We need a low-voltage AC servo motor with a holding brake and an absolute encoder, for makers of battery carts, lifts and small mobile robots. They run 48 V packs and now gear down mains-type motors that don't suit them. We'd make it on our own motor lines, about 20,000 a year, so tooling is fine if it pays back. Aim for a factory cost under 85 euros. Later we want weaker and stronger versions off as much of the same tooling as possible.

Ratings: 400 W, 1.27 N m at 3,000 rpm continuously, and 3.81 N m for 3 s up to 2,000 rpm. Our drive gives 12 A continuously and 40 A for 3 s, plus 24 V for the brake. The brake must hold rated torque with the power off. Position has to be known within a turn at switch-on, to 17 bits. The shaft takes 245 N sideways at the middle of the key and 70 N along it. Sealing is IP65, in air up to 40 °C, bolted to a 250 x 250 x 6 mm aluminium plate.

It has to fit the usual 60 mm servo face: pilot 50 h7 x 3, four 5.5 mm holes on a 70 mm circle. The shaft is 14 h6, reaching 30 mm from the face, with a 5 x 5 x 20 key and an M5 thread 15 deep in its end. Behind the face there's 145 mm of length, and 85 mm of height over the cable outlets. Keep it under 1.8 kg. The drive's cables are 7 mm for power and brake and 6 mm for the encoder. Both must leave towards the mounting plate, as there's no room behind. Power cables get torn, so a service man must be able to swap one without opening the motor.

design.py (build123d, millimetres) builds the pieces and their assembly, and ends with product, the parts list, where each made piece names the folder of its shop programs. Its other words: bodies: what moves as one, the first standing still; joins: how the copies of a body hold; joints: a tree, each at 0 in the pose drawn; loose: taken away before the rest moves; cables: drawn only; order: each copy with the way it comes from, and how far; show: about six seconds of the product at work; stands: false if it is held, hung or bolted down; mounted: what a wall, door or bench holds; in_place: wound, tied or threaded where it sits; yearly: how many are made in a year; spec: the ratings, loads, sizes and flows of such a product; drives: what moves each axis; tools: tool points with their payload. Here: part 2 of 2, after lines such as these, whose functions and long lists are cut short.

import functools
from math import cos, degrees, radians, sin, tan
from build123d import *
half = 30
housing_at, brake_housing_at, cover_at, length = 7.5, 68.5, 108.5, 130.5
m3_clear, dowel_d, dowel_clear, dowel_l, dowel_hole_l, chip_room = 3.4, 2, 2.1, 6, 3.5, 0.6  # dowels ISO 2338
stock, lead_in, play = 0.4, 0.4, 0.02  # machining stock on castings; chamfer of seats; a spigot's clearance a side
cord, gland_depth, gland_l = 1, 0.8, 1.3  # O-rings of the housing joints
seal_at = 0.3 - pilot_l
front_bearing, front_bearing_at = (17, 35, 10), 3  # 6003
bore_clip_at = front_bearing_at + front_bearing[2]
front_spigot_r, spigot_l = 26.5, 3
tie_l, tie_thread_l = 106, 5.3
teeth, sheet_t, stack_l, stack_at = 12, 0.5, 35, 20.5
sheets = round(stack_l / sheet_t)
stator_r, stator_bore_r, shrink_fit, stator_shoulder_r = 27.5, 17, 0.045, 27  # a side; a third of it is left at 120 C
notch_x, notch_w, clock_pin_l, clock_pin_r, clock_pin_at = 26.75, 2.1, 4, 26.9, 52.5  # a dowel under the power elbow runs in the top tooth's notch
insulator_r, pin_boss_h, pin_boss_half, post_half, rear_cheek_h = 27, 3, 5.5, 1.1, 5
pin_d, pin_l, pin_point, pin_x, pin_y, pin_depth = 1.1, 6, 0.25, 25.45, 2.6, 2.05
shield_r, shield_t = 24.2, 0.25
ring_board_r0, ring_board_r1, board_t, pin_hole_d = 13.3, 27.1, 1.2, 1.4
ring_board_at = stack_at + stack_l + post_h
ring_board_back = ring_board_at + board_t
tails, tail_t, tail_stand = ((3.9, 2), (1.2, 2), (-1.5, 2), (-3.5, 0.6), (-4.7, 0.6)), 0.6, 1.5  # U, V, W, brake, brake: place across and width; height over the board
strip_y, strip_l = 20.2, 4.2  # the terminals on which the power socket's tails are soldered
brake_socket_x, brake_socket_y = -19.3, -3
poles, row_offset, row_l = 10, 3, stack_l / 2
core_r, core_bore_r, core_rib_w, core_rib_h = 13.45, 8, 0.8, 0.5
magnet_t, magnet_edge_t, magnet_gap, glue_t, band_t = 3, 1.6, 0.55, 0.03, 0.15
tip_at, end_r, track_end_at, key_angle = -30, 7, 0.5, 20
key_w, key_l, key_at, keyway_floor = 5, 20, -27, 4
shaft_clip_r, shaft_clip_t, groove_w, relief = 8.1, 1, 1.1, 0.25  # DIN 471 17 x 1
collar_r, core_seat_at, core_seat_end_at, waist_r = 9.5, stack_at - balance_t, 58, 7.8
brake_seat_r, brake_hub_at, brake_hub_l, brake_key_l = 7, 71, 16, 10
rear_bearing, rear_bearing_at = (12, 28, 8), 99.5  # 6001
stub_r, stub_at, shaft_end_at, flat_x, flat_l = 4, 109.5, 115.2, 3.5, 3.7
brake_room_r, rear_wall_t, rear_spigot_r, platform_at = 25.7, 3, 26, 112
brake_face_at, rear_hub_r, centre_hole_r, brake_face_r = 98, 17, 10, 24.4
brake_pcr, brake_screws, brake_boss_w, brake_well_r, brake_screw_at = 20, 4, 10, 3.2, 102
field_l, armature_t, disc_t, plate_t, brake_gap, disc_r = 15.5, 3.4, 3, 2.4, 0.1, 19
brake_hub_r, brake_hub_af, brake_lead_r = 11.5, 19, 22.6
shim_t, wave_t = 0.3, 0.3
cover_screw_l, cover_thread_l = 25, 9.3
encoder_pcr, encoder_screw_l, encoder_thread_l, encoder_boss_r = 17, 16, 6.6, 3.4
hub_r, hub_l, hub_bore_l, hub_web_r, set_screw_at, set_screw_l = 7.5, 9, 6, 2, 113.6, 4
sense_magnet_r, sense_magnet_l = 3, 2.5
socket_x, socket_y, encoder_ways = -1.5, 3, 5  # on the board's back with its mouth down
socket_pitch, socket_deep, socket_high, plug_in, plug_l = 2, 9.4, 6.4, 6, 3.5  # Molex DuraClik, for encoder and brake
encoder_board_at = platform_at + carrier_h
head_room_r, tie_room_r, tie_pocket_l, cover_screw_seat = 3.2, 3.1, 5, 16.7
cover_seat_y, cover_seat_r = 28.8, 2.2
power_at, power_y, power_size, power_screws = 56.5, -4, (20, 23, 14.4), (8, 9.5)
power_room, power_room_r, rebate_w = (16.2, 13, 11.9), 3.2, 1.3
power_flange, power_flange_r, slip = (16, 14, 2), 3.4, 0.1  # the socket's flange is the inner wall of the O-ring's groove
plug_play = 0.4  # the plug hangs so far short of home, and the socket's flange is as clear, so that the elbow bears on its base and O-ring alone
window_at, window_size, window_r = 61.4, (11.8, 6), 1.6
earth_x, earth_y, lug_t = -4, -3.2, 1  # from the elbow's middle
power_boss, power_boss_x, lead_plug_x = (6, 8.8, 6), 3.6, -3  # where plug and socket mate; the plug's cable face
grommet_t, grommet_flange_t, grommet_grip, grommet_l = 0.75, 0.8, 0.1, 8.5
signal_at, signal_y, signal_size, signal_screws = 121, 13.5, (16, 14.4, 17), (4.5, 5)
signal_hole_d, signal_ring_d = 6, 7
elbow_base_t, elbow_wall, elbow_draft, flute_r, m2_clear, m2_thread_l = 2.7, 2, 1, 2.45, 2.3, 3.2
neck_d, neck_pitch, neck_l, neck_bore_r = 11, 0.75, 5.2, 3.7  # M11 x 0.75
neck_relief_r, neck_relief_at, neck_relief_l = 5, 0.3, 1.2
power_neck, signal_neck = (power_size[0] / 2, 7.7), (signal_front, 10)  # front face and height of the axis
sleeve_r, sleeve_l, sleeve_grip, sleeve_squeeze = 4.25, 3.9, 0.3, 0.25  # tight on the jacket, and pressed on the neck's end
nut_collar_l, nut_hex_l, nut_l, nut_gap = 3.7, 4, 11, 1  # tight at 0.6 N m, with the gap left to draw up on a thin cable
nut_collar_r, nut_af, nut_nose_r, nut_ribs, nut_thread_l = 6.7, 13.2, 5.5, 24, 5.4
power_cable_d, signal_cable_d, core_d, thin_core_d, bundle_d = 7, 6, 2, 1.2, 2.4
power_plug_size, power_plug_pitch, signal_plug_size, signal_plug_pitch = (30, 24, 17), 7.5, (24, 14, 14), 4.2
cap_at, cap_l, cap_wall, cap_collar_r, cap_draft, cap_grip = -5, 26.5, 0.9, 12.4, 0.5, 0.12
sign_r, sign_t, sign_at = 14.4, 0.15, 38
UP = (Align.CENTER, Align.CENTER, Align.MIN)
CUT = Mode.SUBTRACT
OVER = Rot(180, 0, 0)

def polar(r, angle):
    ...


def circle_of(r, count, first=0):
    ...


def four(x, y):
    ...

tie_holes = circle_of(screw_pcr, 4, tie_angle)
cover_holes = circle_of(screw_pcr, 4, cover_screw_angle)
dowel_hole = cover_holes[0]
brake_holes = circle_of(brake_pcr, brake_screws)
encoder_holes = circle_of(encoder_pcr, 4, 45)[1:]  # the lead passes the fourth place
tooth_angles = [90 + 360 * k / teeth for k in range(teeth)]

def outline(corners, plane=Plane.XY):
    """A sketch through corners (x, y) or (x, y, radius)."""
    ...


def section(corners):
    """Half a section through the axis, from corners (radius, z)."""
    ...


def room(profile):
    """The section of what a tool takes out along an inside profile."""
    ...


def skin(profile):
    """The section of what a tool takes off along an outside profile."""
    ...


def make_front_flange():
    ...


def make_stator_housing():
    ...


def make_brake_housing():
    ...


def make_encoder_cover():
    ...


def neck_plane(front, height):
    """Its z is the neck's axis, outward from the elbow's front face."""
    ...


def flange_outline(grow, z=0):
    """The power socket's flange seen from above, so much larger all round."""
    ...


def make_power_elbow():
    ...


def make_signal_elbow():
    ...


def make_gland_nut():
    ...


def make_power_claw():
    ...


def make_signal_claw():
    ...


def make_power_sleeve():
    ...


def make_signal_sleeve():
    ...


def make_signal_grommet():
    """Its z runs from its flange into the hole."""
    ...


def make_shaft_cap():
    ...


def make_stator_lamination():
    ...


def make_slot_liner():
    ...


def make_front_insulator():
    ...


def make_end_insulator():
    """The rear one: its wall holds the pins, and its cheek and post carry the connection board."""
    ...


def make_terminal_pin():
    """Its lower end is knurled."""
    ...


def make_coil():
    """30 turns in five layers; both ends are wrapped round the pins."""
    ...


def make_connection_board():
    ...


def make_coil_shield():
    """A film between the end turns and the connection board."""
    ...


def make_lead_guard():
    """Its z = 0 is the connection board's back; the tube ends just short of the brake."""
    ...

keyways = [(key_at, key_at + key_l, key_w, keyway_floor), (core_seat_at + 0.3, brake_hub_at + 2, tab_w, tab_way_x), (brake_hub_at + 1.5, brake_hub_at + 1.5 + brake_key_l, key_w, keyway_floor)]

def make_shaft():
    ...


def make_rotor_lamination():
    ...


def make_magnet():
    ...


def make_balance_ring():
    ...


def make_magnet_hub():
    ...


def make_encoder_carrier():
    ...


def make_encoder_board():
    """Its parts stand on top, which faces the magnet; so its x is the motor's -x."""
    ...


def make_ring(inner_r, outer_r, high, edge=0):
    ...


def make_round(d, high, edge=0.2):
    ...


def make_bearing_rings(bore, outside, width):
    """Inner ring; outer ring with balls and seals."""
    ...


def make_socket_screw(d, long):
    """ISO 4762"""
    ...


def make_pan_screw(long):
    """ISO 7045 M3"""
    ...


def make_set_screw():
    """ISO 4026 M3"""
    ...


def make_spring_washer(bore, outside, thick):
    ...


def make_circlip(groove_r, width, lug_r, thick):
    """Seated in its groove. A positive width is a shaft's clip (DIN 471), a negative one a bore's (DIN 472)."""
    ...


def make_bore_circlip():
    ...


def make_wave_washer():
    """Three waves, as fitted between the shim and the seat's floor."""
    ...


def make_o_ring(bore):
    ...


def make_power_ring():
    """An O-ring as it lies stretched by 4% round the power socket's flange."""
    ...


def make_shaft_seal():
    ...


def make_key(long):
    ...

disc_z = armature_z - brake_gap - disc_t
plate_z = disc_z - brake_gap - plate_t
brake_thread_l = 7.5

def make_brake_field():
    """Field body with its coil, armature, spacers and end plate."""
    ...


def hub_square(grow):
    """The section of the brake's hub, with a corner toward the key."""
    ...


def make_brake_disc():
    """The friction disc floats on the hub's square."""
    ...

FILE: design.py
def make_brake_hub():
    """Its tapered rear end finds the disc before the rear journal enters its bearing."""
    with BuildPart() as part:
        extrude(hub_square(0), brake_hub_l)
        revolve(skin([(brake_hub_r + 0.5, brake_hub_l - 3.5), (brake_hub_af / 2 + 0.2, brake_hub_l)]), mode=CUT)
        revolve(room([(brake_seat_r + 0.3, 0), (brake_seat_r, 0.3), (brake_seat_r, brake_hub_l)]), mode=CUT)
        Box(keyway_floor + key_w + 0.3, key_w, brake_hub_l, align=(Align.MIN, Align.CENTER, Align.MIN), mode=CUT)
    return part.part


def power_boss_outline(grow):
    """Where the power plug fits over its socket; a cut corner keys it."""
    with BuildSketch() as sketch:
        with Locations((power_boss_x, 0)):
            Rectangle(power_boss[0] + 2 * grow, power_boss[1] + 2 * grow)
        chamfer(sketch.vertices().group_by(Axis.X)[0].sort_by(Axis.Y)[-1], 1.5)
    return sketch.sketch


def make_earth_lug():
    """The eye of the power socket's earth contact; z = 0 is the housing's top."""
    with BuildPart() as part:
        with BuildSketch(Plane.XY.offset(tooth_washer_t)):
            with Locations((earth_x, earth_y)):
                Circle(2.8)
                Rectangle(6, 2.4, align=(Align.MIN, Align.CENTER))
                Circle(1.6, mode=CUT)
        extrude(amount=lug_t)
    return part.part


def make_power_socket():
    """A flange on the housing's top and a spigot in its window; a tongue carries five flat tails past the coils' pins, down to the terminal strip."""
    tail_x = ring_board_back + tail_stand - power_at
    with BuildPart() as part:
        extrude(flange_outline(0), power_flange[2])
        chamfer(part.faces().sort_by(Axis.Z)[-1].edges(), lead_in)
        extrude(power_boss_outline(0), power_boss[2])
        chamfer(part.faces().sort_by(Axis.Z)[-1].edges(), lead_in)
        with BuildSketch():
            with Locations((window_at - power_at, 0)):
                RectangleRounded(window_size[1] - slip, window_size[0] - slip, window_r)
        extrude(amount=strip_y + strip_l / 2 + 0.3 - half)
        with Locations((tail_x - 0.5, 0, -2.2)):
            Box(half, half, half, align=(Align.MAX, Align.CENTER, Align.MAX), mode=CUT)
        for y, width in tails:
            with Locations((tail_x, y, 0)):
                Box(tail_t, width, half - strip_y + strip_l / 2, align=(Align.MIN, Align.CENTER, Align.MAX))
        with Locations((earth_x, earth_y)):
            Hole(3.2)
        with Locations((clock_pin_at - power_at, -power_y)):
            Hole(dowel_d / 2 + slip)
        add(make_earth_lug(), mode=CUT)
    return part.part


def make_power_lead_plug():
    """Its cores enter level with the elbow's neck, over the earth screw; pushed right home, its z = 0 is the housing's top."""
    long, wide, high = power_room
    with BuildPart() as part:
        with BuildSketch(Plane.XY.offset(power_flange[2] + slip)):
            RectangleRounded(long - 6 * slip, wide - 6 * slip, power_room_r - 3 * slip)
        extrude(amount=high - power_flange[2] - slip)
        extrude(outline([(-long, 0), (earth_x + 3.4, 0), (earth_x + 3.4, 5), (lead_plug_x, 5), (lead_plug_x, high), (-long, high)], Plane.XZ), wide, both=True, mode=CUT)
        extrude(power_boss_outline(slip / 2), power_boss[2], mode=CUT)
    return part.part


def make_terminal_strip():
    """Five raised terminals in a carrier; x runs across the motor."""
    with BuildPart() as part:
        Box(window_size[0] - 1, strip_l, tail_stand / 2, align=UP)
        for x, width in tails:
            with Locations((x, 0)):
                Box(width, strip_l, tail_stand, align=UP)
    return part.part


def board_socket(ways):
    """Its mouth is at y = 0 and faces +y; it hangs under z = 0."""
    wide = socket_pitch * (ways + 2)
    with BuildPart() as part:
        Box(wide, socket_deep, socket_high, align=(Align.CENTER, Align.MAX, Align.MAX))
        add(lead_plug(ways), mode=CUT)
    return part.part


def lead_plug(ways):
    """With the rib of its latch, which keys it."""
    with BuildPart() as part:
        with Locations((0, -plug_in, -0.9)):
            Box(socket_pitch * (ways + 1), plug_in + plug_l, socket_high - 2.6, align=(Align.CENTER, Align.MIN, Align.MAX))
            Box(3, plug_in + plug_l, socket_high - 1.6, align=(Align.CENTER, Align.MIN, Align.MAX))
    return part.part


def make_cable_plug(size, pitch, rows):
    """A keyed housing with three contacts a row and a latch; the cable enters at x = 0."""
    long, wide, high = size
    body_l = 0.6 * long
    with BuildPart() as part:
        Box(body_l, wide, high, align=(Align.MIN, Align.CENTER, Align.CENTER))
        chamfer(part.edges().filter_by(Axis.X), 0.5)
        with BuildSketch(Plane.YZ.offset(body_l)) as silos:
            with GridLocations(pitch, pitch, 3, rows):
                Rectangle(pitch - 0.6, pitch - 0.6)
            chamfer(silos.vertices().group_by(Axis.Y)[0], 0.9)
            with GridLocations(pitch, pitch, 3, rows):
                Circle(pitch / 4, mode=CUT)
        extrude(amount=long - body_l)
        extrude(outline([(5, high / 2), (8, high / 2), (8, high / 2 + 1.5), (long - 5, high / 2 + 1.5), (long - 5, high / 2 + 0.4), (long - 2, high / 2 + 2.7), (1, high / 2 + 2.7), (1, high / 2 + 1.5), (5, high / 2 + 1.5)], Plane.XZ), 1.8, both=True)
    return part.part


sleeve_tail_l, shrink_sleeve_l = 20, 58


def make_shrink_sleeve():
    """Over the end of the power cable's jacket and its cores; the plug is at z = 0."""
    r = power_cable_d / 2
    with BuildPart() as part:
        revolve(section([(r - 0.5, 0), (r + 0.1, 0), (r - 0.2, sleeve_tail_l - 4, 8), (r + 0.6, sleeve_tail_l + 1, 8), (r + 0.3, shrink_sleeve_l), (r, shrink_sleeve_l), (r, sleeve_tail_l + 1), (r - 0.7, sleeve_tail_l - 4)]))
    return part.part


def make_hot_sign():
    """A yellow triangle; its black print is cut out, so that the black housing shows it."""
    with BuildPart() as part:
        with BuildSketch():
            add(outline([(x, y, 1) for x, y in circle_of(sign_r, 3, 90)]))
            with GridLocations(3, 0, 3, 1):
                SlotOverall(6, 1.2, rotation=90, mode=CUT)
            with Locations((0, -4.6)):
                SlotOverall(11, 1.2, mode=CUT)
        extrude(amount=sign_t)
    return part.part


# ---------------------------------------------------------------- Places
motor = Pos(0, 0, half) * Plane.YZ.location
rotor = motor * Rot(0, 0, key_angle)
tooth_places = [motor * Rot(0, 0, angle) * Pos(0, 0, stack_at + stack_l / 2) for angle in tooth_angles]
row_places = [rotor * Pos(0, 0, stack_at + row_l) * OVER, rotor * Pos(0, 0, stack_at + row_l)]
power_seat, signal_seat = Pos(power_at, power_y, 2 * half), Pos(signal_at, signal_y, half + cover_seat_y)
power_gland, signal_gland = power_seat * neck_plane(*power_neck).location, signal_seat * neck_plane(*signal_neck).location
elbow_screw_places = [seat * Pos(x, y, elbow_base_t) for seat, screws in ((power_seat, power_screws), (signal_seat, signal_screws)) for x, y in four(*screws)]
earth_seat = power_seat * Pos(earth_x, earth_y)
sign_places = [Plane((sign_at, side * half, half), x_dir=(-side, 0, 0), z_dir=(0, side, 0)).location for side in (-1, 1)]
socket_place = motor * Pos(socket_x, socket_y, encoder_board_at + board_t) * OVER
brake_socket_place = motor * Pos(brake_socket_x, brake_socket_y, ring_board_back) * OVER
power_plug_place = Pos(175, -49, power_plug_size[2] / 2 + 0.1) * Rot(0, 0, -57) * Rot(0, -4, 0)
signal_plug_place = Pos(135, 108, signal_plug_size[2] / 2) * Rot(0, 0, -8)
m2_washer_t, m2_plain_washer_t, encoder_washer_t, m3_washer_t, earth_washer_t, tooth_washer_t = 0.5, 0.3, 0.6, 1, 0.8, 0.4


def along(z, frame=motor):
    return frame * Pos(0, 0, z)


def on_holes(holes, z):
    return [motor * Pos(x, y, z) for x, y in holes]


if __name__ == "__main__":
    stator_lamination, rotor_lamination, liner = make_stator_lamination(), make_rotor_lamination(), make_slot_liner()
    front_insulator, end_insulator, plain_washer = make_front_insulator(), make_end_insulator(), make_ring(1.1, 2.25, m2_plain_washer_t)
    coil, pin, magnet, balance_ring, gland_nut = make_coil(), make_terminal_pin(), make_magnet(), make_balance_ring(), make_gland_nut()
    front_inner, front_outer = make_bearing_rings(*front_bearing)
    rear_inner, rear_outer = make_bearing_rings(*rear_bearing)
    tie_screw, brake_screw, encoder_screw, elbow_screw = make_socket_screw(3, tie_l), make_socket_screw(3, 10), make_socket_screw(2.5, encoder_screw_l), make_socket_screw(2, 6)
    cover_screw, dowel, hot_sign = make_pan_screw(cover_screw_l), make_round(dowel_d, dowel_l), make_hot_sign()
    m3_washer, encoder_washer, elbow_washer = make_spring_washer(3.1, 5.6, m3_washer_t), make_spring_washer(2.6, 5.1, encoder_washer_t), make_spring_washer(2.1, 4.4, m2_washer_t)
    assembly = Compound(children=[
        motor * make_front_flange(),  # Front flange-1
        along(housing_at) * make_stator_housing(),  # Stator housing-1
        along(brake_housing_at) * make_brake_housing(),  # Brake housing-1
        along(cover_at) * make_encoder_cover(),  # Encoder cover-1
        *[along(sheet_t * k - stack_l / 2, tooth) * stator_lamination for tooth in tooth_places for k in range(sheets)],  # Stator lamination
        *[tooth * turn * liner for tooth in tooth_places for turn in (Pos(), OVER)],  # Slot liner
        *[along(stack_l / 2, tooth * OVER) * front_insulator for tooth in tooth_places],  # Front insulator
        *[along(stack_l / 2, tooth) * end_insulator for tooth in tooth_places],  # End insulator
        *[tooth * Pos(pin_x, y, stack_l / 2 + pin_boss_h - pin_depth) * pin for tooth in tooth_places for y in (pin_y, -pin_y)],  # Terminal pin
        *[tooth * coil for tooth in tooth_places],  # Coil
        along(ring_board_at) * make_connection_board(),  # Connection board-1
        along(ring_board_at - shield_t) * make_coil_shield(),  # Coil shield-1
        along(ring_board_back) * make_lead_guard(),  # Lead guard-1
        motor * Pos(power_y, strip_y, ring_board_back) * make_terminal_strip(),  # Terminal strip-1
        brake_socket_place * board_socket(2),  # Brake socket-1
        brake_socket_place * lead_plug(2),  # Brake lead plug-1
        Pos(clock_pin_at, 0, half + clock_pin_r) * make_round(dowel_d, clock_pin_l),  # Clocking pin-1
        rotor * make_shaft(),  # Shaft-1
        *[along(z, rotor) * balance_ring for z in (core_seat_at, stack_at + stack_l)],  # Balance ring
        *[along(sheet_t * k, row) * rotor_lamination for row in row_places for k in range(sheets // 2)],  # Rotor lamination
        *[row * Rot(0, 0, row_offset / 2 + 360 * k / poles) * magnet for row in row_places for k in range(poles)],  # Magnet
        along(stack_at, rotor) * make_ring(core_r + magnet_t, core_r + magnet_t + band_t, stack_l),  # Magnet band-1
        along(key_at + key_l / 2, rotor) * make_key(key_l),  # Shaft key-1
        along(keyways[2][0] + brake_key_l / 2, rotor) * make_key(brake_key_l),  # Brake key-1
        along(front_bearing_at, rotor) * front_inner,  # Front bearing inner ring-1
        along(front_bearing_at) * front_outer,  # Front bearing outer ring-1
        along(rear_bearing_at, rotor) * rear_inner,  # Rear bearing inner ring-1
        along(rear_bearing_at) * rear_outer,  # Rear bearing outer ring-1
        along(bore_clip_at) * make_bore_circlip(),  # Bore circlip-1
        along(front_bearing_at - shaft_clip_t, rotor) * make_circlip(shaft_clip_r, 2.3, 1.7, shaft_clip_t),  # Shaft circlip-1
        along(rear_bearing_at + rear_bearing[2]) * make_ring(11, 13.9, shim_t),  # Shim-1
        along(rear_bearing_at + rear_bearing[2] + shim_t) * make_wave_washer(),  # Wave washer-1
        along(seal_at) * make_shaft_seal(),  # Shaft seal-1
        along(housing_at + gland_l / 2) * make_o_ring(2 * front_spigot_r - 0.2),  # Front O ring-1
        along(brake_housing_at - gland_l / 2) * make_o_ring(2 * stator_r - 0.2),  # Middle O ring-1
        along(cover_at + gland_l / 2) * make_o_ring(2 * rear_spigot_r - 0.2),  # Cover O ring-1
        *[place * dowel for place in on_holes([dowel_hole], housing_at - dowel_hole_l) + on_holes([dowel_hole], brake_housing_at - dowel_hole_l)],  # Dowel
        along(brake_face_at) * make_brake_field(),  # Brake field-1
        along(brake_face_at + disc_z, rotor) * make_brake_disc(),  # Brake disc-1
        along(brake_hub_at, rotor) * make_brake_hub(),  # Brake hub-1
        *[place * m3_washer for place in on_holes(brake_holes, brake_screw_at)],  # Brake washer
        *[place * brake_screw for place in on_holes(brake_holes, brake_screw_at + m3_washer_t)],  # Brake screw
        *[place * m3_washer for place in on_holes(tie_holes, cover_at)],  # Tie washer
        *[place * tie_screw for place in on_holes(tie_holes, cover_at + m3_washer_t)],  # Tie screw
        along(stub_at, rotor) * make_magnet_hub(),  # Magnet hub-1
        along(stub_at + hub_l - sense_magnet_l, rotor) * make_round(2 * sense_magnet_r, sense_magnet_l, 0.15),  # Encoder magnet-1
        rotor * Pos(flat_x + set_screw_l, 0, set_screw_at) * Rot(0, 90, 0) * make_set_screw(),  # Set screw-1
        along(platform_at) * make_encoder_carrier(),  # Encoder carrier-1
        along(encoder_board_at + board_t) * Rot(0, 180, 0) * make_encoder_board(),  # Encoder board-1
        socket_place * board_socket(encoder_ways),  # Encoder socket-1
        socket_place * lead_plug(encoder_ways),  # Encoder lead plug-1
        *[place * encoder_washer for place in on_holes(encoder_holes, encoder_board_at + board_t)],  # Encoder washer
        *[place * encoder_screw for place in on_holes(encoder_holes, encoder_board_at + board_t + encoder_washer_t)],  # Encoder screw
        *[place * cover_screw for place in on_holes(cover_holes, cover_at + cover_screw_seat)],  # Cover screw
        earth_seat * make_ring(1.6, 3, tooth_washer_t),  # Toothed washer-1
        power_seat * make_power_socket(),  # Power socket-1
        power_seat * make_earth_lug(),  # Earth lug-1
        along(plug_play, power_seat) * make_power_lead_plug(),  # Power lead plug-1
        along(tooth_washer_t + lug_t, earth_seat) * make_spring_washer(3.1, 6.2, earth_washer_t),  # Earth washer-1
        along(tooth_washer_t + lug_t + earth_washer_t, earth_seat) * make_pan_screw(5),  # Earth screw-1
        along(gland_depth / 2, power_seat) * make_power_ring(),  # Power O ring-1
        along(gland_depth / 2, signal_seat) * make_o_ring(signal_ring_d),  # Signal O ring-1
        along(grommet_flange_t, signal_seat) * OVER * make_signal_grommet(),  # Signal grommet-1
        power_seat * make_power_elbow(),  # Power elbow-1
        signal_seat * make_signal_elbow(),  # Signal elbow-1
        *[place * plain_washer for place in elbow_screw_places],  # Elbow plain washer
        *[along(m2_plain_washer_t, place) * elbow_washer for place in elbow_screw_places],  # Elbow washer
        *[along(m2_plain_washer_t + m2_washer_t, place) * elbow_screw for place in elbow_screw_places],  # Elbow screw
        along(neck_l - sleeve_squeeze, power_gland) * make_power_sleeve(),  # Power sleeve-1
        along(neck_l - sleeve_squeeze, signal_gland) * make_signal_sleeve(),  # Signal sleeve-1
        along(neck_l, power_gland) * make_power_claw(),  # Power claw-1
        along(neck_l, signal_gland) * make_signal_claw(),  # Signal claw-1
        *[along(nut_gap, gland) * gland_nut for gland in (power_gland, signal_gland)],  # Gland nut
        power_plug_place * make_cable_plug(power_plug_size, power_plug_pitch, 2),  # Power plug-1
        power_plug_place * Rot(0, -90, 0) * make_shrink_sleeve(),  # Shrink sleeve-1
        signal_plug_place * make_cable_plug(signal_plug_size, signal_plug_pitch, 3),  # Signal plug-1
        along(cap_at, rotor) * OVER * make_shaft_cap(),  # Shaft cap-1
        *[place * hot_sign for place in sign_places],  # Hot sign
    ])


# ---------------------------------------------------------------- Product
FRONT, REAR, ABOVE, BELOW = (-1, 0, 0), (1, 0, 0), (0, 0, 1), (0, 0, -1)
BLACK, NYLON, NATURAL = "#1e1e1e paint", "#202020 plastic", "#efece4 plastic"


def copies(name, last, first=1):
    return [f"{name}-{k}" for k in range(first, last + 1)]


def point(place, *local):
    return list((place * Pos(*local)).position)


def way(place, *local):
    return list((place * Pos(*local)).position - place.position)


def put(names, side, travel):
    return {"put": [names] if isinstance(names, str) else names, "from": list(side), "travel": travel}


def made(name, material, finish, **more):
    return {name: {"folder": name.lower().replace(" ", "_"), "material": material, "finish": finish, **more}}


def bought(name, what, material=None, finish=None, **more):
    return {name: {"bought": what, **({"material": material} if material else {}), **({"finish": finish} if finish else {}), **more}}


def thread(male, d, pitch, start, end):
    return {"male": male, "d": d, "pitch": pitch, "from": list(start), "to": list(end)}


def neck_thread(front, height):
    return [thread(True, neck_d, neck_pitch, (-front - neck_relief_at - neck_relief_l, 0, height), (-front - neck_l, 0, height))]


def tooth_sheets(k):
    return copies("Stator lamination", sheets * (k + 1), sheets * k + 1)


def pack_joins(stack):
    return [[a, b, "press"] for a, b in zip(stack, stack[1:])]


def pack_steps(stack, side):
    """The die presses each sheet on the last, and gives out the finished pack."""
    return [{"put": [stack[0]]}, *(put(name, side, 2) for name in stack[1:])]


def tooth_joins(k):
    """The sheets interlock; impregnating resin sets liners, insulators and coil."""
    stack, coil_name, front, rear = tooth_sheets(k), f"Coil-{k + 1}", f"Front insulator-{k + 1}", f"End insulator-{k + 1}"
    return [*pack_joins(stack), [front, stack[0], "glue"], [rear, stack[-1], "glue"], [coil_name, rear, "tie"],
            *([name, stack[sheets // 2], "glue"] for name in copies("Slot liner", 2 * k + 2, 2 * k + 1)),
            *(join for name in copies("Terminal pin", 2 * k + 2, 2 * k + 1) for join in ([name, rear, "press"], [name, coil_name, "solder"], [name, "Connection board-1", "solder"])),
            *([stack[n], tooth_sheets((k + 1) % teeth)[n], "weld"] for n in (sheets // 4, 3 * sheets // 4)),  # one laser seam runs all along the outer notch; it is named at two sheets
            [stack[0], "Stator housing-1", "glue"]]  # the whole ring is shrunk in, with retaining compound; only the compound is named, at one sheet


def tooth_steps(k):
    tooth = tooth_places[k]
    return {"group": f"tooth {k + 1}", "steps": [
        *pack_steps(tooth_sheets(k), REAR),
        put(f"Slot liner-{2 * k + 1}", way(tooth, 0, 1, 0), 8), put(f"Slot liner-{2 * k + 2}", way(tooth, 0, -1, 0), 8),
        put(f"Front insulator-{k + 1}", FRONT, 5), put(f"End insulator-{k + 1}", REAR, 5), put(copies("Terminal pin", 2 * k + 2, 2 * k + 1), REAR, 6),
        {"put": [f"Coil-{k + 1}"], "in_place": "wound"}]}


WASHERED = {"Tie": (4, FRONT, tie_l), "Brake": (brake_screws, FRONT, 10), "Encoder": (3, FRONT, encoder_screw_l), "Earth": (1, BELOW, 5), "Elbow": (8, BELOW, 6)}


def screw_steps(kind, k):
    count, tip, long = WASHERED[kind]
    washers = ["washer", "plain washer"] if kind == "Elbow" else ["washer"]
    return {"group": f"{kind.lower()} screw {k}", "steps": [{"put": [f"{kind} screw-{k}"]}, *(put(f"{kind} {washer}-{k}", tip, long + 2) for washer in washers)]}


def screws(kind):
    """The screws of this kind, each with its captive washer."""
    return [f"@{kind.lower()} screw {k + 1}" for k in range(WASHERED[kind][0])]


def cable(d, finish, *stations):
    """Stations are (point, direction)."""
    return {"d": d, "finish": finish, "through": [["frame", list(at), list(Vector(*heading).normalized())] for at, heading in stations]}


def power_core(d, finish, y, z):
    """From its place in the jacket's end to the plug in the elbow."""
    return cable(d, finish, *(((x, power_y + y, jacket_end[2] + z + rise), REAR) for x, rise in ((jacket_end[0], 0), (power_at + lead_plug_x, plug_play))))


def brake_lead(finish, side):
    """Out of the brake's channel and half round the guard, with slack to hold the brake housing 35 off while it is plugged in."""
    end = point(brake_socket_place, side * socket_pitch / 2, plug_l, -socket_high / 2)
    r, x = -end[1], end[0] + 0.7 * side
    return cable(thin_core_d, finish, ((brake_face_at - field_l + 4, brake_lead_r, half + 0.7 * side), FRONT), ((brake_face_at + plate_z - 1, brake_lead_r, half + 0.7 * side), FRONT),
                 ((x, r + 1, half - 8), (0, -0.35, -1)), ((x, 0, half - r - 1.5), (0, -1, 0)), (end, ABOVE))


jacket_end, signal_jacket_end = point(power_gland, 0, 0, 2), point(signal_gland, 0, 0, 2)
drop_at, loop_end, loop_r = signal_at + 0.8, point(socket_place, 0, plug_l, -socket_high / 2), (signal_y - socket_x) / 2
rotor_sheets = copies("Rotor lamination", sheets)
rotor_packs = [rotor_sheets[:sheets // 2], rotor_sheets[sheets // 2:]]
POWER_SOCKET = "keyed motor socket with solder tails and earth eye: four contacts for 25 A, 50 A for 3 s, two for 5 A, 150 C"
BRAKE = "spring-applied holding brake 24 V 7 W, 1.5 N m, 48 x 25"

product = {
    "name": "Low-voltage AC servo motor, 60 mm flange, 400 W, 48 V, with brake",
    "yearly": 20000,
    "pieces": {
        **made("Front flange", "aluminium A380", "aluminium", inside=BLACK),
        **made("Stator housing", "aluminium 6063-T6", BLACK),
        **made("Brake housing", "aluminium A380", BLACK),
        **made("Encoder cover", "aluminium A380", BLACK),
        **made("Stator lamination", "electrical steel M400-50A", "steel"),
        **made("Slot liner", "PEN", "white plastic"),
        **made("Coil shield", "PEN", "white plastic"),
        **made("Front insulator", "PPS-GF40", "#d8c9a3 plastic"),
        **made("Lead guard", "PBT-GF30", NYLON),
        **made("End insulator", "PPS-GF40", "#d8c9a3 plastic"),
        **made("Terminal pin", "copper", "tin"),
        **made("Connection board", "FR4", "green plastic"),
        **made("Shaft", "steel C45", "steel"),
        **made("Balance ring", "brass C260", "brass"),
        **made("Rotor lamination", "electrical steel M400-50A", "steel"),
        **made("Magnet hub", "brass C360", "brass"),
        **made("Encoder carrier", "PBT-GF30", NYLON),
        **made("Encoder board", "FR4", "green plastic"),
        **made("Power elbow", "PA6-GF30", NYLON, threads=neck_thread(*power_neck)),
        **made("Signal elbow", "PA6-GF30", NYLON, threads=neck_thread(*signal_neck)),
        **made("Gland nut", "PA6-GF30", NYLON, threads=[thread(False, neck_d, neck_pitch, (0, 0, 0), (0, 0, nut_thread_l))]),
        **made("Power sleeve", "rubber NBR", "black rubber"),
        **made("Signal sleeve", "rubber NBR", "black rubber"),
        **made("Power claw", "PA6", NYLON, flexible=True),
        **made("Signal claw", "PA6", NYLON, flexible=True),
        **made("Signal grommet", "rubber NBR", "black rubber"),
        **made("Shaft cap", "LDPE", "#dcdee0 plastic", flexible=True),
        **bought("Coil", "enamelled copper wire 0.75, class F, 30 turns", "copper", "copper", grams=11),
        **bought("Magnet", "arc magnet NdFeB N45SH, nickel-plated, 17.5 long", "NdFeB", "nickel", grams=2.7),
        **bought("Magnet band", "glass-fibre banding tape in epoxy, 0.15", "glass fibre", "#c9b879 plastic", grams=1),
        **bought("Shaft key", "parallel key DIN 6885 A 5 x 5 x 20", "steel C45", "steel"),
        **bought("Brake key", "parallel key DIN 6885 A 5 x 5 x 10", "steel C45", "steel"),
        **bought("Front bearing inner ring", "BEARING 6003"), **bought("Front bearing outer ring", "BEARING 6003"),  # both bearings are sealed and greased for life
        **bought("Rear bearing inner ring", "BEARING 6001"), **bought("Rear bearing outer ring", "BEARING 6001"),
        **bought("Bore circlip", "bevelled circlip for bores, 35 x 1.5, 15 degrees", "spring steel", "blackened steel", flexible=True),
        **bought("Shaft circlip", "circlip DIN 471 17 x 1", "spring steel", "blackened steel", flexible=True),
        **bought("Shim", "shim ring DIN 988 22 x 28 x 0.3", "spring steel", "steel"),
        **bought("Wave washer", "wave spring washer for bearing 6001, 22 x 27 x 0.3, 2.5 high when free", "spring steel", "blackened steel", flexible=True),
        **bought("Shaft seal", "radial shaft seal 14 x 30 x 4", "rubber NBR", "black rubber", grams=3),
        **bought("Front O ring", "ORING 53x1"), **bought("Middle O ring", "ORING 55x1"), **bought("Cover O ring", "ORING 52x1"), **bought("Signal O ring", "ORING 7x1"),
        **bought("Power O ring", "O-ring 16.5 x 1", "rubber NBR", "black rubber"),
        **bought("Dowel", "ISO2338 2x6"), **bought("Clocking pin", "ISO2338 2x4"),
        **bought("Brake field", BRAKE, "steel", "zinc steel", grams=215,
                 threads=[thread(False, 3, 0.5, (x, y, 0), (x, y, -brake_thread_l)) for x, y in brake_holes]),
        **bought("Brake disc", BRAKE, "steel", "#5a4a3c paint", grams=8),
        **bought("Brake hub", "square hub 19 of the holding brake, bore 14 with keyway", "steel", "steel"),
        **bought("Brake socket", "socket Molex DuraClik 502352-0200, two ways, 3 A, 125 C", "PA6", NATURAL, grams=0.5),
        **bought("Brake lead plug", "plug Molex DuraClik ISL 560123-0200, two ways, 3 A, 125 C", "PA6", "white plastic", grams=0.3),
        **bought("Brake screw", "ISO4762 M3x10"),
        **bought("Brake washer", "captive spring washer DIN 7980 M3", "spring steel", "zinc steel"),
        **bought("Tie washer", "captive spring washer DIN 7980 M3", "spring steel", "zinc steel"),
        **bought("Tie screw", f"motor tie bolt M3 x {tie_l} with socket head, 10.9", "steel", "blackened steel", threads=[thread(True, 3, 0.5, (0, 0, 18 - tie_l), (0, 0, -tie_l))]),
        **bought("Encoder magnet", "disc magnet 6 x 2.5, NdFeB N35SH, 150 C, diametrically magnetised", "NdFeB", "nickel", grams=0.5),
        **bought("Set screw", f"ISO4026 M3x{set_screw_l}"),
        **bought("Encoder socket", "socket Molex DuraClik 502352-0500, five ways, 125 C", "PA6", NATURAL, grams=0.8),
        **bought("Encoder lead plug", "plug Molex DuraClik ISL 560123-0500, five ways, 125 C", "PA6", "white plastic", grams=0.5),
        **bought("Encoder screw", f"ISO4762 M2.5x{encoder_screw_l}"),
        **bought("Encoder washer", "captive spring washer DIN 127 M2.5", "spring steel", "zinc steel"),
        **bought("Cover screw", f"ISO7045 M3x{cover_screw_l}", finish="stainless steel"),
        **bought("Toothed washer", "toothed lock washer DIN 6798 A M3", "spring steel", "zinc steel"),
        **bought("Earth washer", "captive spring washer DIN 127 M3", "spring steel", "zinc steel"),
        **bought("Power socket", POWER_SOCKET, "PPS-GF40", NYLON, grams=3), **bought("Earth lug", POWER_SOCKET, "copper", "tin"),
        **bought("Power lead plug", "keyed right-angle motor plug insert: four contacts for 25 A, 50 A for 3 s, two for 5 A, 150 C", "PPS-GF40", NYLON, grams=3),
        **bought("Terminal strip", "surface-mount solder terminal strip, three ways for 40 A and two for 5 A", "copper", "tin", grams=0.3),
        **bought("Earth screw", "ISO7045 M3x5"),
        **bought("Elbow washer", "captive spring washer DIN 127 M2", "stainless steel 304", "stainless steel"),
        **bought("Elbow plain washer", "captive washer DIN 433 M2", "stainless steel 304", "stainless steel"),
        **bought("Elbow screw", "ISO4762 M2x6", finish="stainless steel"),
        **bought("Power plug", "keyed power plug, six ways at 7.5, 45 A a contact", "PA6", NATURAL, grams=18),
        **bought("Signal plug", "keyed signal plug, nine ways at 4.2", "PA6", NATURAL, grams=7),
        **bought("Shrink sleeve", "heat-shrink sleeve 9.5", "rubber", "black rubber", grams=1),
        **bought("Hot sign", "self-adhesive hot-surface sign ISO 7010 W017, 25 mm, for 120 C", "PET", "#f5c400 plastic", grams=0.1),
    },
    "bodies": {
        "frame": ["Stator housing-1"],
        "rotor": ["Shaft-1", *copies("Balance ring", 2), *rotor_sheets, *copies("Magnet", 2 * poles), "Magnet band-1", "Shaft key-1", "Brake key-1", "Brake hub-1", "Brake disc-1",
                  "Front bearing inner ring-1", "Rear bearing inner ring-1", "Shaft circlip-1", "Magnet hub-1", "Encoder magnet-1", "Set screw-1"],
        "cap": ["Shaft cap-1"],
    },
    "joins": [
        *(join for k in range(teeth) for join in tooth_joins(k)),
        *([name, "Shaft-1", "glue"] for name in copies("Balance ring", 2)),
        *(join for pack in rotor_packs for join in pack_joins(pack)),
        *([name, "Shaft-1", "press"] for name in [*rotor_sheets, "Front bearing inner ring-1", "Rear bearing inner ring-1", "Brake hub-1", "Shaft key-1", "Brake key-1"]),
        # each magnet is bonded along its whole stack; named are its pull on one sheet and its bond to the ring at its end
        *(join for row in (0, 1) for name in copies("Magnet", (row + 1) * poles, row * poles + 1)
          for join in ([name, rotor_sheets[(2 * row + 1) * sheets // 4], "magnet"], [name, f"Balance ring-{row + 1}", "glue"])),
        ["Magnet band-1", "Magnet-1", "tie"],  # wound round all twenty
        ["Encoder magnet-1", "Magnet hub-1", "glue"], ["Shaft seal-1", "Front flange-1", "press"],
        ["Bore circlip-1", "Front flange-1", "snap"], ["Dowel-1", "Front flange-1", "press"], ["Dowel-2", "Stator housing-1", "press"],
        ["Clocking pin-1", "Stator housing-1", "press"], ["Signal grommet-1", "Encoder cover-1", "press"],
        *([name, "Stator housing-1", "glue"] for name in copies("Hot sign", 2)),
        ["Coil shield-1", "Connection board-1", "glue"], ["Lead guard-1", "Connection board-1", "glue"],
        ["Terminal strip-1", "Connection board-1", "solder"], ["Brake socket-1", "Connection board-1", "solder"], ["Encoder socket-1", "Encoder board-1", "solder"],
        ["Power socket-1", "Stator housing-1", "glue"], ["Power socket-1", "Terminal strip-1", "solder"], ["Power lead plug-1", "Power elbow-1", "glue"],
        ["Encoder lead plug-1", "Encoder socket-1", "press"], ["Brake lead plug-1", "Brake socket-1", "press"],
        # thread compound, which a key undoes, seals the two screws that reach through the wall and locks those that have no spring washer
        *([name, "Stator housing-1", "glue"] for name in copies("Elbow screw", 4, 3)),
        *([name, "Brake housing-1", "glue"] for name in copies("Cover screw", 4)), ["Set screw-1", "Magnet hub-1", "glue"],
    ],
    "joints": [
        {"name": "shaft", "type": "hinge", "on": "frame", "moves": "rotor", "at": [front_bearing_at + front_bearing[2] / 2, 0, half], "axis": [1, 0, 0]},
        {"name": "cap", "type": "slide", "on": "rotor", "moves": "cap", "at": [cap_at, 0, half], "axis": [-1, 0, 0], "range": [0, 45], "loose": True},
    ],

    # All twelve coils on all magnets, with the magnets at 100 C: 0.122 N m/A, so 1.27 N m at 10.8 A; with saturation 3.81 N m at 35 A, up to 2700 rpm.
    "drives": [{"joint": "shaft", "by": ["Coil-1", "Magnet-1"], "rated": 1.27, "peak": 3.81, "speed": 18000, "brake": True}],
    "tools": [{"on": "Shaft-1", "at": [key_at + key_l / 2, 0, half], "payload_kg": 25}],  # 245 N across the shaft
    # Supply, all from the drive outside, which also holds the stop circuit:
    #   U, V, W     inverter on a 48 V bus, 11 A rated, 35 A for 3 s; power plug (45 A), three cores of 1.5 mm2, plug and socket in the elbow (50 A for 3 s), terminal strip, connection board
    #   earth       power cable, one core of 1.5 mm2, through the same plugs to the socket's eye on the stator housing
    #   24 V, 0.3 A brake output; power cable, two cores of 0.3 mm2, through the same plugs and the board to the brake socket and the brake's coil, which closes the brake when it is off
    #   5 V, 0.1 A  feedback port, with one RS485 pair and the screen; signal cable, to the socket on the encoder board
    "cables": [
        cable(power_cable_d, "black rubber", (jacket_end, FRONT), (point(power_gland, 0, 0, nut_gap + nut_l + 0.7), FRONT), ((17, 14, 67.5), (-0.25, 1, -0.05)), ((14, 36, 60), (0.1, 1, -0.65)),
              ((29, 56, 43), (0.85, 0.5, -0.8)), ((75, 60, 12), (1, -0.2, -0.4)), ((124, 34, 5), (1, -1.1, 0)), (point(power_plug_place, -shrink_sleeve_l, 0, 0), way(power_plug_place, 1, 0, 0)),
              (point(power_plug_place, -sleeve_tail_l - 1, 0, 0), way(power_plug_place, 1, 0, 0))),
        cable(5, "black rubber", (point(power_plug_place, -sleeve_tail_l - 1, 0, 0), way(power_plug_place, 1, 0, 0)), (point(power_plug_place, 0, 0, 0), way(power_plug_place, 1, 0, 0))),
        power_core(core_d, "red rubber", -2.1, 0.4), power_core(core_d, "white rubber", -0.6, 1.9), power_core(core_d, "blue rubber", 1.4, 1.4), power_core(core_d, "green rubber", 0, -1.6),
        power_core(thin_core_d, "yellow rubber", 2.2, -0.3), power_core(thin_core_d, "brown rubber", 2.2, -1.6),
        brake_lead("yellow rubber", 1), brake_lead("brown rubber", -1),
        cable(signal_cable_d, "black rubber", (signal_jacket_end, FRONT), (point(signal_gland, 0, 0, nut_gap + nut_l + 0.7), FRONT), ((79, 26, 62), (-1, 1.1, -0.55)), ((64, 47, 47), (-0.65, 1, -0.7)),
              ((43, 78, 28), (-0.55, 1, -0.55)), ((31, 104, 11), (0.1, 1, -0.7)), ((52, 115, 3), (1, -0.1, 0)), (point(signal_plug_place, 0, 0, 0), way(signal_plug_place, 1, 0, 0))),
        # the five cores, drawn as one bundle, loop behind the board, so that the cover comes 35 off before they are unplugged
        cable(bundle_d, "grey rubber", (signal_jacket_end, REAR), ((drop_at - 7.6, signal_y, signal_jacket_end[2]), REAR), ((drop_at, signal_y, signal_jacket_end[2] - 7.6), BELOW),
              ((drop_at, signal_y, half + 21.5), BELOW), ((loop_end[0], signal_y, half + 11.5), BELOW), ((loop_end[0], signal_y, loop_end[2]), BELOW),
              ((loop_end[0], socket_x + loop_r, loop_end[2] - loop_r), (0, -1, 0)), (loop_end, ABOVE)),
    ],
    # Each cable is first threaded through its nut, claw, sleeve and elbow, and gets its inner plug; the order names only the last move of these pieces
    "order": [
        *(screw_steps(kind, k) for kind, (count, *_) in WASHERED.items() for k in range(1, count + 1)),
        *(tooth_steps(k) for k in range(teeth)),
        {"group": "board", "steps": [{"put": ["Connection board-1"]}, put(["Terminal strip-1", "Brake socket-1"], REAR, 8), put("Coil shield-1", FRONT, 4)]},
        {"group": "stator", "steps": [{"put": ["@tooth 1"]}, *(put(f"@tooth {k + 1}", REAR, 50) for k in range(1, teeth)), put("@board", REAR, 6), put("Lead guard-1", REAR, 8)]},
        # the socket's tails are soldered from the open rear, in plain view
        {"group": "wound housing", "steps": [{"put": ["Stator housing-1"]}, put("Clocking pin-1", ABOVE, 6), put("@stator", REAR, 55), put("Dowel-2", REAR, 8),
                                             put("Toothed washer-1", ABOVE, 5), put(["Power socket-1", "Earth lug-1"], ABOVE, 14), put(screws("Earth"), ABOVE, 12)]},
        {"group": "front pack", "steps": pack_steps(rotor_packs[0], FRONT)}, {"group": "rear pack", "steps": pack_steps(rotor_packs[1], REAR)},
        # the shaft stands on its tip while the packs and the brake's hub are pressed on; the rotor is balanced with its hub
        {"group": "rotor", "steps": [
            {"put": ["Shaft-1"]}, *(put(name, REAR, 100) for name in ["Balance ring-1", "@front pack", "@rear pack", "Balance ring-2"]),
            put("Brake key-1", way(rotor, 1, 0, 0), 8), put("Brake hub-1", REAR, 50),
            *(put(f"Magnet-{n * poles + k + 1}", way(row, *polar(1, row_offset / 2 + 360 * k / poles)), 6) for n, row in enumerate(row_places) for k in range(poles)),
            {"put": ["Magnet band-1"], "in_place": "wound"}]},
        {"group": "front end", "steps": [{"put": ["Front flange-1"]}, put("Dowel-1", REAR, 12), put(["Front bearing inner ring-1", "Front bearing outer ring-1"], REAR, 18), put("Bore circlip-1", REAR, 6)]},
        # built with its mouth up: once the brake is bolted in, its pilot shuts washer, shim and bearing into their seat
        {"group": "rear housing", "steps": [{"put": ["Brake housing-1"]}, put("Wave washer-1", FRONT, 48), put("Shim-1", FRONT, 48), put(["Rear bearing inner ring-1", "Rear bearing outer ring-1"], FRONT, 48),
                                            put(["Brake field-1", "Brake disc-1"], FRONT, 40), put(screws("Brake"), REAR, 25), put("Middle O ring-1", FRONT, 6), put("Cover O ring-1", REAR, 6)]},
        {"group": "hub", "steps": [{"put": ["Magnet hub-1"]}, put("Encoder magnet-1", REAR, 6)]},
        {"group": "encoder", "steps": [{"put": ["Encoder board-1"]}, put("Encoder socket-1", REAR, 8)]},
        {"group": "cover", "steps": [{"put": ["Encoder cover-1"]}, put("Signal grommet-1", ABOVE, 12)]},
        {"group": "power outlet", "steps": [{"put": ["Power elbow-1"]}, put("Power lead plug-1", BELOW, 14)]},
        # the motor is built up on its shaft, which the nest carries, so no pressing force passes through a bearing's balls
        {"put": ["@rotor"]},
        put("@front end", FRONT, 55),  # the shaft stands on its rear shoulder; a sleeve through the seal's bore presses the bearing's inner ring home
        put("Shaft circlip-1", FRONT, 38), put("Shaft seal-1", FRONT, 36),  # a thin sleeve over the shaft's end carries the seal's lip past the keyway
        put("Front O ring-1", REAR, 115), put("@wound housing", REAR, 115),  # from here on the shaft stands on its bare tip
        {"put": ["Brake lead plug-1"], "path": [[0, 0, -plug_in - 0.5], [14, 0, 0]]},
        put("@rear housing", REAR, 55),  # with the brake released, the shaft is turned until its hub enters the disc; a sleeve through the centre hole presses the bearing's inner ring home
        put(screws("Tie"), REAR, 115),
        put("@hub", REAR, 10), put("Set screw-1", way(rotor, 1, 0, 0), 6),
        put("Encoder carrier-1", REAR, 12), put("@encoder", REAR, 10), put(screws("Encoder"), REAR, 20), put("Encoder lead plug-1", BELOW, 8),
        put("@cover", REAR, 22), put(copies("Cover screw", 4), REAR, 32),
        put(["Power O ring-1", "Signal O ring-1"], ABOVE, 10), put("@power outlet", ABOVE, 10), put("Signal elbow-1", ABOVE, 10),
        put(screws("Elbow"), ABOVE, 22),
        put(["Power sleeve-1", "Signal sleeve-1"], FRONT, 10), put(["Power claw-1", "Signal claw-1"], FRONT, 10), put(copies("Gland nut", 2), FRONT, 14),
        *(put(f"Hot sign-{k + 1}", way(place, 0, 0, 1), 8) for k, place in enumerate(sign_places)),
        put("Shrink sleeve-1", ABOVE, 20), put(["Power plug-1", "Signal plug-1"], ABOVE, 20), put("Shaft key-1", way(rotor, 1, 0, 0), 8), put("Shaft cap-1", FRONT, 30),
    ],
    "show": [
        {"move": {"cap": 45}, "seconds": 1},
        {"move": {"shaft": 90}, "seconds": 0.6}, {"move": {"shaft": 180}, "seconds": 0.6},
        {"move": {"shaft": 1620}, "seconds": 2, "steady": True}, {"move": {"shaft": 0}, "seconds": 2},
    ],
    "spec": {
        "grams": 1500,
        "volts": 48, "watts": 400, "ip": 65,
        "mates": [["Front flange-1", "PCD 70"], ["Shaft-1", "M5"]],
        "loads": [{"on": "Shaft-1", "newtons": 245, "way": [0, 0, -1], "at": [key_at + key_l / 2, 0, half]}, {"on": "Shaft-1", "newtons": 70, "way": [1, 0, 0], "at": [tip_at, 0, half]},
                  {"joint": "shaft", "newton_metres": 3.81}],
    },
    "stands": False,
    "mounted": ["Front flange-1"],
}
